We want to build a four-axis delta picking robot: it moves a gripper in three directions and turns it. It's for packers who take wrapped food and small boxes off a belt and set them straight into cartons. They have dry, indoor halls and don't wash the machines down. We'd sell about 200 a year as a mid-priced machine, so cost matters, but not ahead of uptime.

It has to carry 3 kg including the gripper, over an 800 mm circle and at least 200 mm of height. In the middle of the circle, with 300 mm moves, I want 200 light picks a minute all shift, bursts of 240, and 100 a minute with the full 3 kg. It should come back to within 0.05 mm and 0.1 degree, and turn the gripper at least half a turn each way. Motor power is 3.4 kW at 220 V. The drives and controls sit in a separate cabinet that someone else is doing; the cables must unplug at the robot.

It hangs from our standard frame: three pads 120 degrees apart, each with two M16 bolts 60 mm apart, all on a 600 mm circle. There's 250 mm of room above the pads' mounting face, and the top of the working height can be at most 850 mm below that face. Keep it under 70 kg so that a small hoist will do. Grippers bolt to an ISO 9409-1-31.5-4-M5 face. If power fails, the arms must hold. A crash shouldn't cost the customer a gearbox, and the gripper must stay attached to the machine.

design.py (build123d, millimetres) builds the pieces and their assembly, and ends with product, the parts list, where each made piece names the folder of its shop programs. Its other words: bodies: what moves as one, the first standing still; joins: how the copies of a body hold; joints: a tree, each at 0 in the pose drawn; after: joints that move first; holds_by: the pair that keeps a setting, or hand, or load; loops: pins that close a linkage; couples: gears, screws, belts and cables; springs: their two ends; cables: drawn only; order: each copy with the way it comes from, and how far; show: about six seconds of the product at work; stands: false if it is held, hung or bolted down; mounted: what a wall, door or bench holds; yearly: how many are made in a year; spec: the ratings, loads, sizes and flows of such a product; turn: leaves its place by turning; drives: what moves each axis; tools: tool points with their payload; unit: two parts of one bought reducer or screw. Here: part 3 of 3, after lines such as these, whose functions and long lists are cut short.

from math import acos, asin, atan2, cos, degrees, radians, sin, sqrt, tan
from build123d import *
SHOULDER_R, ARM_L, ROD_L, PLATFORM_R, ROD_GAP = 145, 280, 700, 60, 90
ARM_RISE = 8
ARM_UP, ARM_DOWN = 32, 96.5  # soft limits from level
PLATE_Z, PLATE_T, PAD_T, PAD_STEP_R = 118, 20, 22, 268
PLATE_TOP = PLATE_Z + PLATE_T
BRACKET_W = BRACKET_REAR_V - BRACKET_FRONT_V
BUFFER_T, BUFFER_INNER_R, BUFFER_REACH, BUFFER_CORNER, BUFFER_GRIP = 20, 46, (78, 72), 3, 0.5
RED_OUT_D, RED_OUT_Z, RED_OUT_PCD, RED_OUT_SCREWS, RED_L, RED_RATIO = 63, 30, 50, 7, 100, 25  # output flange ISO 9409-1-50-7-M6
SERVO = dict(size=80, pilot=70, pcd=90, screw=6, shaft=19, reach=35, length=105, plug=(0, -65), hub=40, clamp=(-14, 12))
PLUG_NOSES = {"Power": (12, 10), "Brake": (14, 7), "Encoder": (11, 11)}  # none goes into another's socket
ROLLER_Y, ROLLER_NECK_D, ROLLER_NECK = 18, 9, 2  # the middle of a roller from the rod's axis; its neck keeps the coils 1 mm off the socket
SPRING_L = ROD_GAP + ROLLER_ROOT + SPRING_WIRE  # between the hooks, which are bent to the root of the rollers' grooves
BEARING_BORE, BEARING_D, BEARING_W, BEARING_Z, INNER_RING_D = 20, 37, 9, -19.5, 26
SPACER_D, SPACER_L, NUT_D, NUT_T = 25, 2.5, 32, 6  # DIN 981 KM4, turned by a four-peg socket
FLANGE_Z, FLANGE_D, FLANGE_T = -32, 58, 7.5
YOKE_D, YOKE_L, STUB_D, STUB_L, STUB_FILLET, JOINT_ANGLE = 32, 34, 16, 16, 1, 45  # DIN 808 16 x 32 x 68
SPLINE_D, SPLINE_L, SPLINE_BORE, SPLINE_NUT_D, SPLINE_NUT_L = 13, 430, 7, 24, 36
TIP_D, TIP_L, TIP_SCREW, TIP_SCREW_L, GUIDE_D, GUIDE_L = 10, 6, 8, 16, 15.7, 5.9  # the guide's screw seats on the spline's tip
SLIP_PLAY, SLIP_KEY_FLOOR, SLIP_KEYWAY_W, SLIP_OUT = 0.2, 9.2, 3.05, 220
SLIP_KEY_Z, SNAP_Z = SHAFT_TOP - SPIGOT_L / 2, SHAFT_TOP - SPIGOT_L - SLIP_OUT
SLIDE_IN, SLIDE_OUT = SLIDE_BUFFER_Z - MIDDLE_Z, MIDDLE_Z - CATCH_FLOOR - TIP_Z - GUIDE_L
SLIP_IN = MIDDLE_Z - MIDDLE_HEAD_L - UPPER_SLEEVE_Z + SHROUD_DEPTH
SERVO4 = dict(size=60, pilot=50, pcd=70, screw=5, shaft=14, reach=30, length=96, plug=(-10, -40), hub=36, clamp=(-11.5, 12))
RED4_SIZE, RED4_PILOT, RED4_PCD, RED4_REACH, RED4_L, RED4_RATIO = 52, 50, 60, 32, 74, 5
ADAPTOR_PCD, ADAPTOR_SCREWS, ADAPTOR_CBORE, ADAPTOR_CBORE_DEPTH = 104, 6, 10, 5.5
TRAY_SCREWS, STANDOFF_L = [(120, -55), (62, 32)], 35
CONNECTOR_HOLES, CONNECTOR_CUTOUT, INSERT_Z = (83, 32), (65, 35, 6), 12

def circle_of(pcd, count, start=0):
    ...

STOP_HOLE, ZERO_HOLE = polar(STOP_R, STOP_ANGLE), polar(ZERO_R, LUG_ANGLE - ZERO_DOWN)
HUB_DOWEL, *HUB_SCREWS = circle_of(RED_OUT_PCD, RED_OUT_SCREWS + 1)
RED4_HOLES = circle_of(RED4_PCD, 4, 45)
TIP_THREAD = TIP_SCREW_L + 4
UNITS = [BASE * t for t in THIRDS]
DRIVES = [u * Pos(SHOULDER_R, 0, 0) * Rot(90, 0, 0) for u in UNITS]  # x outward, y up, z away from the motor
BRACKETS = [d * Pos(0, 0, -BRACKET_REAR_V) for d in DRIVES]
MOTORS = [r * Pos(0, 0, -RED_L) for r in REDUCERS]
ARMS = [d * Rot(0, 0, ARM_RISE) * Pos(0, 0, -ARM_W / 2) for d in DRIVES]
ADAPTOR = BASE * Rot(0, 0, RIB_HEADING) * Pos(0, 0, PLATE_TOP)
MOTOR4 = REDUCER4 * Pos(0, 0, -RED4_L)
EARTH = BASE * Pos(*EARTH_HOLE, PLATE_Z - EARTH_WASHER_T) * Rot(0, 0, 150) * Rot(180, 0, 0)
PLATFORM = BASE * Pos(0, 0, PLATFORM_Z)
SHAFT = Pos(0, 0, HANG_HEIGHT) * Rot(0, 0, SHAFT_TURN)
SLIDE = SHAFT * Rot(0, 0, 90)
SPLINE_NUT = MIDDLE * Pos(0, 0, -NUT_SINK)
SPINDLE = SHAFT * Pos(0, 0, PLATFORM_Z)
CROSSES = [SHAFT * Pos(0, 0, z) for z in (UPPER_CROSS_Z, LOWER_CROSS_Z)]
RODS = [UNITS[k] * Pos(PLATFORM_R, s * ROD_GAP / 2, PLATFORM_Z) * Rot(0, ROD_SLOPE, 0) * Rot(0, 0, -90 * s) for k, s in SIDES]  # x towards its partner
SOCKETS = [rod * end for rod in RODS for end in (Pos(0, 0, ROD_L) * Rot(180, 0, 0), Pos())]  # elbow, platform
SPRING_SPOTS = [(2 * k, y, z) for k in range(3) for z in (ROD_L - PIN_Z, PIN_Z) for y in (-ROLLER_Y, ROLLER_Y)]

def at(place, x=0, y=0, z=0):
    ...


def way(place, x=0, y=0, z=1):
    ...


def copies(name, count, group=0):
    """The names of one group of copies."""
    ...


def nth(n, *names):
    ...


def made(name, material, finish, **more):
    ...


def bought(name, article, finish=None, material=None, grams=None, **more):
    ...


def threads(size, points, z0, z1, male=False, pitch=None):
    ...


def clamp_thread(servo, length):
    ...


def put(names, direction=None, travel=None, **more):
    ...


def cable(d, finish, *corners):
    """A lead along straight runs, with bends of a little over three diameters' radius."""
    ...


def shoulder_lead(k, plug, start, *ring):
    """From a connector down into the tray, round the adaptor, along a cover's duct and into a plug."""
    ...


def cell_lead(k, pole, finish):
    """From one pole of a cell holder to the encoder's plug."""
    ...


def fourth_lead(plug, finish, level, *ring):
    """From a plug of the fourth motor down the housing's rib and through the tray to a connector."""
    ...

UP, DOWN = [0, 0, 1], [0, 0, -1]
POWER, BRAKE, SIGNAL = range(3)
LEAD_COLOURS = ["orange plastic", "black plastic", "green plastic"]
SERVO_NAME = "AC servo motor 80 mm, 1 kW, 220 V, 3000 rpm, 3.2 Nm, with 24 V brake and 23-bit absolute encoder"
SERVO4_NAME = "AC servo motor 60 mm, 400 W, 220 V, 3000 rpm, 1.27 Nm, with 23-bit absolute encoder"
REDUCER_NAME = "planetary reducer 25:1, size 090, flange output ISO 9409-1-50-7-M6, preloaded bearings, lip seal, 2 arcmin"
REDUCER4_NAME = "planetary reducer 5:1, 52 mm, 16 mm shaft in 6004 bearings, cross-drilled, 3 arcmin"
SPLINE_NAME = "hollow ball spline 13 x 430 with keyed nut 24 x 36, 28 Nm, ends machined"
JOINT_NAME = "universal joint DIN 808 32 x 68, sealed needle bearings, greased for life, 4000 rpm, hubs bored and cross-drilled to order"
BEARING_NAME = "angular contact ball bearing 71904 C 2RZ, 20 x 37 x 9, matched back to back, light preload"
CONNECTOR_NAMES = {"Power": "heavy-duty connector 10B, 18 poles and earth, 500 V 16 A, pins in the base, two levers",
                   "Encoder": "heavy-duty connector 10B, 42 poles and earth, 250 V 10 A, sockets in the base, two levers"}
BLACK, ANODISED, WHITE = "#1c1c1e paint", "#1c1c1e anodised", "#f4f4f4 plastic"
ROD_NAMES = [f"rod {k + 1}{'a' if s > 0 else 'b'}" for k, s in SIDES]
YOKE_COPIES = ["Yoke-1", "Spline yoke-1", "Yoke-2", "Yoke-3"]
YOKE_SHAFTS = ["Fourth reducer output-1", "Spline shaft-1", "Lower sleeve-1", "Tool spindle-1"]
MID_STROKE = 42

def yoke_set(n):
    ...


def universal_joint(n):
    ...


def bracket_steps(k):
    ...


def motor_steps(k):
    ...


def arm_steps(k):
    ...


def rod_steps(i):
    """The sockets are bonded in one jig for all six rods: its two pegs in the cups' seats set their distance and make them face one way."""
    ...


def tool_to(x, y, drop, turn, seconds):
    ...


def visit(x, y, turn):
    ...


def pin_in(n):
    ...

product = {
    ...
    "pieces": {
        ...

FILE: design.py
        **made("Socket cup", "acetal (POM)", "#d9cfae plastic"),
        **made("Anchor pin", "stainless steel 303", "stainless steel"),
        **made("Anchor roller", "acetal (POM)", "#d9cfae plastic"),
        **made("Forearm spring", "stainless steel 304", "stainless steel"),
        **made("Platform", "aluminium 7075-T6", "aluminium"),
        **made("Tool spindle", "stainless steel 303", "stainless steel"),
        **made("Spindle spacer", "stainless steel 303", "stainless steel"),
        **made("Middle tube", "aluminium 6061-T6", ANODISED),
        **made("Catch washer", "stainless steel 303", "stainless steel"),
        **made("Upper sleeve", "aluminium 6061-T6", ANODISED),
        **made("Lower sleeve", "aluminium 7075-T6", ANODISED),
        **made("Shaft guide", "acetal (POM)", "white plastic"),
        **made("Adaptor ring", "aluminium 6061-T6", ANODISED),
        **bought("Shoulder motor", SERVO_NAME, "black paint", "steel", 2000),
        **bought("Shoulder rotor", SERVO_NAME, "steel", "steel", 900),
        **bought("Shoulder brake", SERVO_NAME, "dark grey paint", "steel", 650),
        **bought("Shoulder encoder", SERVO_NAME, "black plastic", "aluminium", 150),
        **bought("Shoulder reducer", REDUCER_NAME, "steel", "steel", 2400, threads=threads(6, circle_of(SERVO["pcd"], 4, 45), -RED_L, 15 - RED_L)),
        **bought("Shoulder reducer output", REDUCER_NAME, "blackened steel", "steel", 1200, threads=threads(6, HUB_SCREWS, RED_OUT_Z, RED_OUT_Z - 13)),
        **bought("Shoulder reducer input", REDUCER_NAME, "steel", "steel", 400, threads=clamp_thread(SERVO, RED_L)),
        **bought("Fourth motor", SERVO4_NAME, "black paint", "steel", 850),
        **bought("Fourth rotor", SERVO4_NAME, "steel", "steel", 350),
        **bought("Fourth encoder", SERVO4_NAME, "black plastic", "aluminium", 100),
        **bought("Fourth reducer", REDUCER4_NAME, "aluminium", "aluminium", 450,
                 threads=threads(5, RED4_HOLES, 0, -12) + threads(5, circle_of(SERVO4["pcd"], 4, 45), -RED4_L, 15 - RED4_L)),
        **bought("Fourth reducer output", REDUCER4_NAME, "steel", "steel", 160),
        **bought("Fourth reducer input", REDUCER4_NAME, "steel", "steel", 110, threads=clamp_thread(SERVO4, RED4_L)),
        **bought("Spline shaft", SPLINE_NAME, "steel", "hardened steel", 300, threads=threads(TIP_SCREW, [(0, 0)], -SPLINE_L, TIP_THREAD - SPLINE_L)),
        **bought("Spline nut", SPLINE_NAME, "steel", "hardened steel", 80),
        **bought("Forearm tube", "carbon fibre tube 16 x 13 x 620", "#4a4a4c plastic", "carbon fibre", 66),
        **bought("Shaft tube", "carbon fibre tube 28 x 25 x 356", "#58585a plastic", "carbon fibre", 69),
        **bought("Yoke", JOINT_NAME, "chrome", "steel", 90),
        **bought("Spline yoke", JOINT_NAME, "chrome", "steel", 99),
        **bought("Joint cross", JOINT_NAME, "steel", "hardened steel", 23),
        **bought("Yoke pin", "spiral spring pin ISO 8748 4 x 30, heavy duty", "stainless steel", "spring steel", 2.2),
        **bought("Spindle bearing outer", BEARING_NAME, "steel", "bearing steel", 23),
        **bought("Spindle bearing inner", BEARING_NAME, "steel", "bearing steel", 13),
        **bought("Retaining ring", "circlip DIN 472 37 x 1.5", "blackened steel", "spring steel", 4, flexible=True),
        **bought("Nut circlip", "circlip DIN 472 24 x 1.2", "blackened steel", "spring steel", 1.6, flexible=True),
        **bought("Snap ring", "flat snap ring SW 20 x 1.2, for a 19.2 groove", "blackened steel", "spring steel", 1, flexible=True),
        **bought("Tolerance ring", "tolerance ring AN 20 x 8 for overload slip, 600 to 750 N along the shaft", "stainless steel", "spring steel", 1.3, flexible=True),
        **bought("Locknut", "slotted nut DIN 981 KM4, M20x1", "blackened steel", "steel", 19, threads=threads(BEARING_BORE, [(0, 0)], 0, NUT_T, pitch=1)),
        **bought("Nut key", "parallel key DIN 6885 A 3 x 3 x 20", "steel", "steel", 1.4),
        **bought("Sleeve key", "parallel key DIN 6885 A 3 x 3 x 20", "steel", "steel", 1.4),
        **bought("Eyebolt", "forged eyebolt M10 x 17, eye 24, 230 kg", "blackened steel", "steel", 110, threads=threads(10, [(0, 0)], 0, -17, True)),
        **bought("Slide buffer", "polyurethane tube 28 x 12.5 x 6, 92 Shore A", "black rubber", "rubber", 3.5),
        **bought("Catch buffer", "polyurethane tube 21 x 14 x 6, 92 Shore A", "black rubber", "rubber", 1.4),
        **bought("Power connector base", CONNECTOR_NAMES["Power"], "#b9babd paint", "aluminium", 170),
        **bought("Power connector hood", CONNECTOR_NAMES["Power"], "#b9babd paint", "aluminium", 190),
        **bought("Power connector lever", CONNECTOR_NAMES["Power"], "stainless steel", "stainless steel", 20),
        **bought("Encoder connector base", CONNECTOR_NAMES["Encoder"], "#b9babd paint", "aluminium", 170),
        **bought("Encoder connector hood", CONNECTOR_NAMES["Encoder"], "#b9babd paint", "aluminium", 190),
        **bought("Encoder connector lever", CONNECTOR_NAMES["Encoder"], "stainless steel", "stainless steel", 20),
        **bought("Power plug", "latching servo power plug, 4 poles, right angle, 250 V 20 A", "black plastic", "PA6", 12),
        **bought("Brake plug", "latching servo brake plug, 2 poles, right angle, 24 V 1 A", "black plastic", "PA6", 10),
        **bought("Encoder plug", "latching servo encoder plug, 9 poles, right angle, screened", "black plastic", "PA6", 12),
        **bought("Cell holder", "spring clip holder for one 1/2 AA cell, with leads, blocking diode and 0.1 A fuse", "black plastic", "PA6", 5),
        **bought("Encoder cell", "primary cell ER14250, 1/2 AA, 3.6 V", "#6a4fa0 plastic", "steel", 9),
        **bought("Earth lug", "ring terminal M5, 2.5 mm2", "tin", "copper", 2),
        **bought("Earth washer", "serrated lock washer DIN 6798 A 5.3", "zinc steel", "spring steel", 0.25),
        **bought("Standoff", "hexagon standoff M4 x 35, male and female", "zinc steel", "steel", 11,
                 threads=threads(4, [(0, 0)], 0, -8, True) + threads(4, [(0, 0)], STANDOFF_L, STANDOFF_L - 10)),
        **bought("Bracket dowel", "ISO2338 8x20"),
        **bought("Hub dowel", "ISO2338 6x32"),
        **bought("Arm dowel", "ISO2338 8x20"),
        **bought("Stop pin", "hardened and ground dowel pin ISO 8734 20 m6 x 45", "steel", "hardened steel", 110),
        **bought("Bracket screw", "ISO4762 M10x25"),
        **bought("Reducer screw", "ISO4762 M5x20"),
        **bought("Motor screw", "ISO4762 M6x20"),
        **bought("Arm screw", "ISO4762 M6x50"),
        **bought("Battery screw", "ISO4762 M3x8"),
        **bought("Cover screw", "ISO7380 M4x12", "stainless steel"),
        **bought("Housing screw", "ISO7380 M4x12", "stainless steel"),
        **bought("Roller screw", "flanged button screw ISO 7380-2 M3 x 6", "stainless steel", "stainless steel", 0.6, threads=threads(3, [(0, 0)], 0, -6, True)),
        **bought("Hub clamp screw", "ISO4762 M4x16"),
        **bought("Guide screw", "vented button screw ISO 7380 M8 x 16", "stainless steel", "stainless steel", 7, threads=threads(TIP_SCREW, [(0, 0)], 0, -TIP_SCREW_L, True)),
        **bought("Adaptor screw", "ISO4762 M5x16"),
        **bought("Fourth reducer screw", "ISO4762 M5x16"),
        **bought("Fourth motor screw", "ISO4762 M5x20"),
        **bought("Connector screw", "ISO4762 M4x12", "stainless steel"),
        **bought("Earth screw", "ISO4762 M5x10"),
        **bought("Tray screw", "ISO7380 M4x8", "stainless steel"),
    },
    # Each roller turns on its pin, and each spring hangs between two rods; they are listed with one rod
    "bodies": {
        "base": ["Base plate-1"],
        **{f"arm {k + 1}": nth(k, "Upper arm", "Hub flange", "Hub dowel", "Shoulder reducer output") + copies("Arm screw", RED_OUT_SCREWS, k)
           + copies("Arm dowel", 2, k) + [f"Ball stud-{4 * k + 1}", f"Ball stud-{4 * k + 3}"] for k in range(3)},
        **{f"rotor {k + 1}": nth(k, "Shoulder rotor", "Shoulder reducer input", "Hub clamp screw") for k in range(3)},
        **{name: nth(i, "Forearm tube") + copies("Rod socket", 2, i) + copies("Socket cup", 2, i) + copies("Anchor pin", 2, i)
           + copies("Anchor roller", 4, i) + copies("Roller screw", 4, i) + copies("Forearm spring", 4, i // 2) * (i % 2 == 0) for i, name in enumerate(ROD_NAMES)},
        "platform": ["Platform-1", "Retaining ring-1", *copies("Spindle bearing outer", 2), *copies("Ball stud", 12)[1::2]],
        "rotor 4": ["Fourth rotor-1", "Fourth reducer input-1", "Hub clamp screw-4"],
        "drive yoke": ["Fourth reducer output-1", *yoke_set(0)],
        "upper cross": ["Joint cross-1"],
        "inner shaft": ["Spline shaft-1", "Slide buffer-1", "Shaft guide-1", "Guide screw-1", *yoke_set(1)],
        "middle shaft": nth(0, "Middle tube", "Spline nut", "Nut key", "Nut circlip", "Catch buffer", "Catch washer", "Snap ring"),
        "outer shaft": ["Shaft tube-1", "Upper sleeve-1", "Lower sleeve-1", "Sleeve key-1", *copies("Tolerance ring", 2), *yoke_set(2)],
        "lower cross": ["Joint cross-2"],
        "spindle": ["Tool spindle-1", "Spindle spacer-1", "Locknut-1", *copies("Spindle bearing inner", 2), *yoke_set(3)],
    },

    # Threads in metal are set with medium threadlocker: M10 at 35 Nm, ball studs 25, locknut 20, the guide's screw 8, M6 12, M5 6, M4 3, M3 1.
    # The seven arm screws are of class 12.9 and take 16 Nm: at 15 kN each and a friction of 0.12 they hold 315 Nm.
    # The screws through ABS have a nylon patch instead, and take 0.3 Nm; the earth screw is dry, on its serrated washer.
    # Dowels, stop pins, anchor pins and the outer rings of the spindle's bearings are pressed in with retaining compound.
    # The spline's nut and its key are bedded in medium-strength retaining compound, so that axis 4 has no play there. It cures with the
    # slide shut, while the guide holds the nut in line; the head is warmed to draw them out.
    # The shaft's sleeves are bonded in a jig with a key in the middle tube's head and a peg through the lower one's pin hole, which phases the two joints.
    "joins": [
        *[[f"Bracket dowel-{n + 1}", f"Drive bracket-{n // 2 + 1}", "press"] for n in range(6)],
        *[nth(k, "Stop pin", part) + ["press"] for k in range(3) for part in ("Drive bracket", "Stop buffer")],
        *[nth(k, "Duct grommet", "Drive bracket") + ["glue"] for k in range(3)], ["Slot grommet-1", "Adaptor ring-1", "glue"],
        *[nth(k, "Hub dowel", "Hub flange") + ["press"] for k in range(3)],
        *[[f"Arm dowel-{n + 1}", f"Hub flange-{n // 2 + 1}", "press"] for n in range(6)],
        *[nth(k, "Shoulder rotor", "Shoulder reducer input") + ["clamp"] for k in range(3)],
        ["Fourth rotor-1", "Fourth reducer input-1", "clamp"],
        # The plugs latch in their sockets as sold, and come off by hand
        *[nth(k, f"{kind} plug", f"Shoulder {part}") + ["press"] for k in range(3) for kind, part in zip(PLUG_NOSES, ("motor", "brake", "encoder"))],
        ["Power plug-4", "Fourth motor-1", "press"], ["Encoder plug-4", "Fourth encoder-1", "press"],
        *[[name, "Platform-1", "press"] for name in copies("Spindle bearing outer", 2)],
        *[[f"Rod socket-{n + 1}", f"Forearm tube-{n // 2 + 1}", "glue"] for n in range(12)],
        *[nth(n, part, "Rod socket") + [join] for n in range(12) for part, join in (("Socket cup", "snap"), ("Anchor pin", "press"))],
        *[nth(k, "Encoder cell", "Cell holder") + ["clamp"] for k in range(3)],
        *[[f"Yoke pin-{n + 1}", part, "press"] for n, pair in enumerate(zip(YOKE_COPIES, YOKE_SHAFTS)) for part in pair],
        ["Upper sleeve-1", "Shaft tube-1", "glue"], ["Lower sleeve-1", "Shaft tube-1", "glue"], ["Sleeve key-1", "Upper sleeve-1", "glue"],
        ["Spline nut-1", "Middle tube-1", "glue"], ["Nut key-1", "Spline nut-1", "glue"],
        ["Slide buffer-1", "Spline shaft-1", "press"],
    ],
    # As on every delta robot, the axes' ranges are not free of each other: the controller, in joint jog too, keeps the flange inside its
    # work cylinder, 800 across and 240 high below the pose as drawn. There the joints tilt 35 degrees at most, and the slide has 15 and 8 mm to spare.
    # Upward, slide and slip together give 93 mm, and all three arms meet their own stops at 90. A lift at full speed with 3 kg brings 82 J:
    # the slip alone takes them in 68 mm, and with the brakes in 30. The lower joint and the spindle's bearings feel 1.5 kN; the upper joint
    # and the fourth reducer 3.3 kN, for the millisecond in which the slide's buffer stops the middle tube.
    # If the rods come off, platform and load fall 340 mm onto the catch (15 J) and slip 13 more. They then hang on circlip, nut, washer and screw,
    # and the snap ring backs the tolerance rings. After either mishap the drives, jogged to the end of the work cylinder, draw the slip back.
    "joints": [
        *[{"name": f"axis {k + 1}", "type": "hinge", "on": "base", "moves": f"arm {k + 1}", "at": at(DRIVES[k]), "axis": way(DRIVES[k], z=-1),
           "range": [ARM_RISE - ARM_UP, ARM_RISE + ARM_DOWN], "after": {"overload slip": 0, **{f"axis {j + 1}": MID_STROKE for j in range(3) if j != k}}} for k in range(3)],
        {"name": "axis 4", "type": "hinge", "on": "base", "moves": "drive yoke", "at": at(CROSSES[0]), "axis": UP, "range": [-360, 360]},
        *[{"name": f"motor {k + 1}", "type": "hinge", "on": "base", "moves": f"rotor {k + 1}", "at": at(MOTORS[k]), "axis": way(DRIVES[k], z=-1)} for k in range(3)],
        {"name": "motor 4", "type": "hinge", "on": "base", "moves": "rotor 4", "at": at(MOTOR4), "axis": UP},
        *[{"name": "elbow " + name[4:], "type": "ball", "on": f"arm {i // 2 + 1}", "moves": name, "at": at(SOCKETS[2 * i]), "axis": way(RODS[i], 1, 0, 0),
           "range": {"tilt": [-40, 40], "lean": [-40, 40], "turn": [-15, 120] if i % 2 == 0 else [-120, 15]}} for i, name in enumerate(ROD_NAMES)],
        {"name": "upper joint x", "type": "hinge", "on": "drive yoke", "moves": "upper cross", "at": at(CROSSES[0]), "axis": way(SHAFT, 1, 0, 0), "range": [-JOINT_ANGLE, JOINT_ANGLE]},
        {"name": "upper joint y", "type": "hinge", "on": "upper cross", "moves": "inner shaft", "at": at(CROSSES[0]), "axis": way(SHAFT, 0, 1, 0), "range": [-JOINT_ANGLE, JOINT_ANGLE]},
        {"name": "telescope", "type": "slide", "on": "inner shaft", "moves": "middle shaft", "at": at(SPLINE_NUT, z=-SPLINE_NUT_L / 2), "axis": DOWN, "range": [-SLIDE_IN, SLIDE_OUT]},
        {"name": "overload slip", "type": "slide", "on": "middle shaft", "moves": "outer shaft", "at": at(SLIDE, z=SLIP_KEY_Z), "axis": DOWN, "range": [-SLIP_IN, SLIP_OUT],
         "holds_by": ["Tolerance ring-1", "Middle tube-1"], "after": {f"axis {k + 1}": MID_STROKE for k in range(3)}},
        {"name": "lower joint y", "type": "hinge", "on": "outer shaft", "moves": "lower cross", "at": at(CROSSES[1]), "axis": way(SHAFT, 0, 1, 0), "range": [-JOINT_ANGLE, JOINT_ANGLE]},
        {"name": "lower joint x", "type": "hinge", "on": "lower cross", "moves": "spindle", "at": at(CROSSES[1]), "axis": way(SHAFT, 1, 0, 0), "range": [-JOINT_ANGLE, JOINT_ANGLE]},
        {"name": "spindle bearing", "type": "hinge", "on": "spindle", "moves": "platform", "at": at(PLATFORM, z=BEARING_Z + BEARING_W), "axis": UP},
    ],
    "loops": [{"type": "ball", "between": [name, "platform"], "at": at(RODS[i]), "axis": way(RODS[i], 1, 0, 0)} for i, name in enumerate(ROD_NAMES)],
    "couples": [
        *[{"follows": f"motor {k + 1}", "drive": f"axis {k + 1}", "ratio": RED_RATIO, "between": nth(k, "Shoulder reducer input", "Shoulder reducer output"), "unit": True} for k in range(3)],
        {"follows": "motor 4", "drive": "axis 4", "ratio": RED4_RATIO, "between": ["Fourth reducer input-1", "Fourth reducer output-1"], "unit": True},
    ],
    "springs": [{"copy": f"Forearm spring-{n + 1}", "from": [ROD_NAMES[i], at(RODS[i], (ROD_GAP - SPRING_L) / 2, y, z)],
                 "to": [ROD_NAMES[i + 1], at(RODS[i], (ROD_GAP + SPRING_L) / 2, y, z)]}
                for n, (i, y, z) in enumerate(SPRING_SPOTS)],
    "drives": [
        *[{"joint": f"axis {k + 1}", "by": nth(k, "Shoulder motor", "Shoulder rotor"), "rated": 75, "peak": 200, "speed": 720, "brake": True} for k in range(3)],
        {"joint": "axis 4", "by": ["Fourth motor-1", "Fourth rotor-1"], "rated": 6, "peak": 9, "speed": 3600},
    ],
    "tools": [{"on": "Tool spindle-1", "at": at(SPINDLE, z=FLANGE_Z), "payload_kg": 3}],
    # Supply, all from the cabinet (single-phase 220 V, 16 A breaker), which is left out:
    #   motors 1 to 3: drives 1 to 3, 3 x 220 V, 6 A rated, 18 A peak; power connector, orange leads 4 x 1.0 mm2
    #   motor 4: drive 4, 3 x 220 V, 2.8 A rated, peak held to 4.2 A; power connector, orange lead 4 x 0.75 mm2
    #   brakes 1 to 3: 24 V supply through the brake relays, 0.4 A each; power connector, black leads 2 x 0.5 mm2
    #   encoders 1 to 4: 5 V, 0.15 A and a serial pair from each drive; encoder connector, green leads
    #   encoder backup: 3.6 V from the cell holders, red and black leads; encoder 4 shares the third cell over a spare pair of the green leads
    #   earth: power connector to the earth screw, 2.5 mm2, and the fourth core of each orange lead to its motor's frame
    #   overload: each drive trips on its motor's current and encoder temperature
    #   stop buttons and guards: two channels in the cabinet ramp all drives down (stop category 1), then take their torque off and drop the brakes
    # Each lead has crimp contacts at the connector: pushed out of the insert, it is drawn through its grommet.
    "cables": [
        shoulder_lead(0, POWER, (1, 2, 88), (1, 30, 46), (1, 56, 0), (0, 26, 110)),
        shoulder_lead(1, POWER, (1, -30, 100), (1, 26, 108)),
        shoulder_lead(2, POWER, (2, 104, -12), (2, 60, -4), (2, 40, 42), (2, 26, 110)),
        shoulder_lead(0, BRAKE, (1, -8, 88), (1, 30, 46), (1, 56, 0), (0, 30, 110)),
        shoulder_lead(1, BRAKE, (1, -12, 106), (1, 30, 112)),
        shoulder_lead(2, BRAKE, (2, 94, -8), (2, 60, 0), (2, 42, 40), (2, 30, 110)),
        shoulder_lead(0, SIGNAL, (0, 96, 20), (0, 56, 8), (0, 36, 48)),
        shoulder_lead(1, SIGNAL, (0, 99, 8), (0, 56, 0), (0, 28, 48), (1, 56, 0), (1, 36, 48)),
        shoulder_lead(2, SIGNAL, (0, 113, 12), (0, 70, -60), (2, 36, 112)),
        fourth_lead(0, LEAD_COLOURS[POWER], 99, (2, 58, -6), (2, 87, -25)),
        fourth_lead(1, LEAD_COLOURS[SIGNAL], 99, (0, 106, 20)),
        *[cell_lead(k, pole, finish) for k in range(3) for pole, finish in ((1, "red plastic"), (-1, "black plastic"))],
        cable(3, "yellow plastic", at(EARTH, 16, 0, 2.5), at(EARTH, 26, 0, 2.5), at(EARTH, 40, 4, 10), at(UNITS[2], 92, -46, PLATE_Z - 10), at(UNITS[2], 92, -46, PLATE_TOP + INSERT_Z)),
    ],
    "order": [
        put(["Base plate-1"]),
        *[step for k in range(3) for step in bracket_steps(k)],
        {"group": "fourth drive", "steps": [
            put(["Adaptor ring-1"]), put(["Slot grommet-1"], UP, 15),
            {"group": "fourth reducer", "steps": [
                put(nth(0, "Fourth reducer", "Fourth reducer output", "Fourth reducer input")), put(universal_joint(0), DOWN, 20), pin_in(0)]},
            put(["@fourth reducer"], UP, 120), put(copies("Fourth reducer screw", 4), DOWN, 90),
            put(nth(0, "Fourth motor", "Fourth rotor", "Fourth encoder"), UP, 40), put(copies("Fourth motor screw", 4), UP, 140),
            put(["Hub clamp screw-4"], way(MOTOR4, 1, 0, 0), 50),
            put(["Power plug-4", "Encoder plug-4"], way(ADAPTOR, 1, 0, 0), 15)]},
        put(["@fourth drive"], UP, 110), put(copies("Adaptor screw", ADAPTOR_SCREWS), UP, 30),
        *[put(nth(0, f"{kind} connector base", f"{kind} connector hood") + copies(f"{kind} connector lever", 2), UP, 30) for kind in CONNECTOR_NAMES],
        put(copies("Connector screw", 8), UP, 20),
        put(["Earth washer-1"], DOWN, 15), put(["Earth lug-1"], DOWN, 15), put(["Earth screw-1"], DOWN, 20),
        put(copies("Standoff", 6), DOWN, 15), *[put(nth(k, "Cable tray"), DOWN, 230) for k in range(3)], put(copies("Tray screw", 6), DOWN, 200),
        {"group": "central shaft", "steps": [
            put(["Middle tube-1"]),
            {"group": "upper sleeve", "steps": [put(["Upper sleeve-1"]), put(["Tolerance ring-1"], UP, 70), put(["Tolerance ring-2"], DOWN, 15)]},
            put(["@upper sleeve"], DOWN, 340), put(["Sleeve key-1"], way(SLIDE, 0, 1, 0), 10), put(["Snap ring-1"], DOWN, 15),
            put(["Shaft tube-1"], DOWN, 285), put(["Lower sleeve-1"], DOWN, 35),
            {"group": "spline", "steps": [
                put(["Spline nut-1", "Spline shaft-1"]), put(["Nut key-1"], way(SLIDE, 0, 1, 0), 10), put(["Catch buffer-1"], DOWN, 360),
                put(["Catch washer-1"], DOWN, 355), put(["Shaft guide-1"], DOWN, 15), put(["Guide screw-1"], DOWN, 20)]},
            put(["@spline"], UP, 405), put(["Nut circlip-1"], UP, 45), put(["Slide buffer-1"], UP, 30),
            put(universal_joint(1), DOWN, 20), pin_in(2)]},
        put(["@central shaft"], DOWN, 20), pin_in(1),
        *[step for steps in (arm_steps, motor_steps) for k in range(3) for step in steps(k)],
        *[step for k in range(3) for step in (put(nth(k, "Cover gasket"), way(DRIVES[k], z=-1), 200), put(nth(k, "Motor cover"), way(DRIVES[k], z=-1), 200),
                                              put(copies("Cover screw", 4, k), way(DRIVES[k], z=-1), 20))],
        put(["Housing gasket-1"], UP, 170), put(["Top housing-1"], UP, 170), put(copies("Housing screw", 4), UP, 20),
        {"group": "platform", "steps": [
            put(["Platform-1"]), put(nth(0, "Spindle bearing outer", "Spindle bearing inner"), UP, 35),
            put(nth(1, "Spindle bearing outer", "Spindle bearing inner"), UP, 25), put(["Retaining ring-1"], UP, 15),
            put(["Tool spindle-1"], DOWN, 55), put(["Spindle spacer-1"], UP, 30), put(["Locknut-1"], UP, 30),
            *[put([f"Ball stud-{2 * i + 2}"], way(RODS[i], -1, 0, 0), 20) for i in range(6)]]},
        put(["@platform"], DOWN, 20), pin_in(3),
        *[step for i in range(6) for step in rod_steps(i)],
        *[put(nth(n, "Forearm spring"), way(RODS[i], 0, y / ROLLER_Y, 0), 15) for n, (i, y, z) in enumerate(SPRING_SPOTS)],
    ],
    "show": [*visit(280, 0, -180), *visit(-280, 0, 180), *visit(0, -260, 0), tool_to(0, 0, 0, 0, 0.7)],
    "stands": False,
    "mounted": ["Base plate-1"],
    "spec": {"grams": 60000, "volts": 220, "watts": 3400, "mates": [["Base plate-1", "PCD 600"], ["Tool spindle-1", "PCD 31.5"]],
             # A rod's force at peak torque, and a lug's blow on the lower stop
             "loads": [{"on": "Ball stud-1", "newtons": 1320, "way": way(ARMS[0], 1, 0, 0), "at": at(SOCKETS[0])},
                       {"on": "Stop pin-1", "newtons": 10000, "way": way(BRACKETS[0], 1, 0, 0), "at": at(BRACKETS[0], *STOP_HOLE, BRACKET_W + BUFFER_T / 2)}]},
}
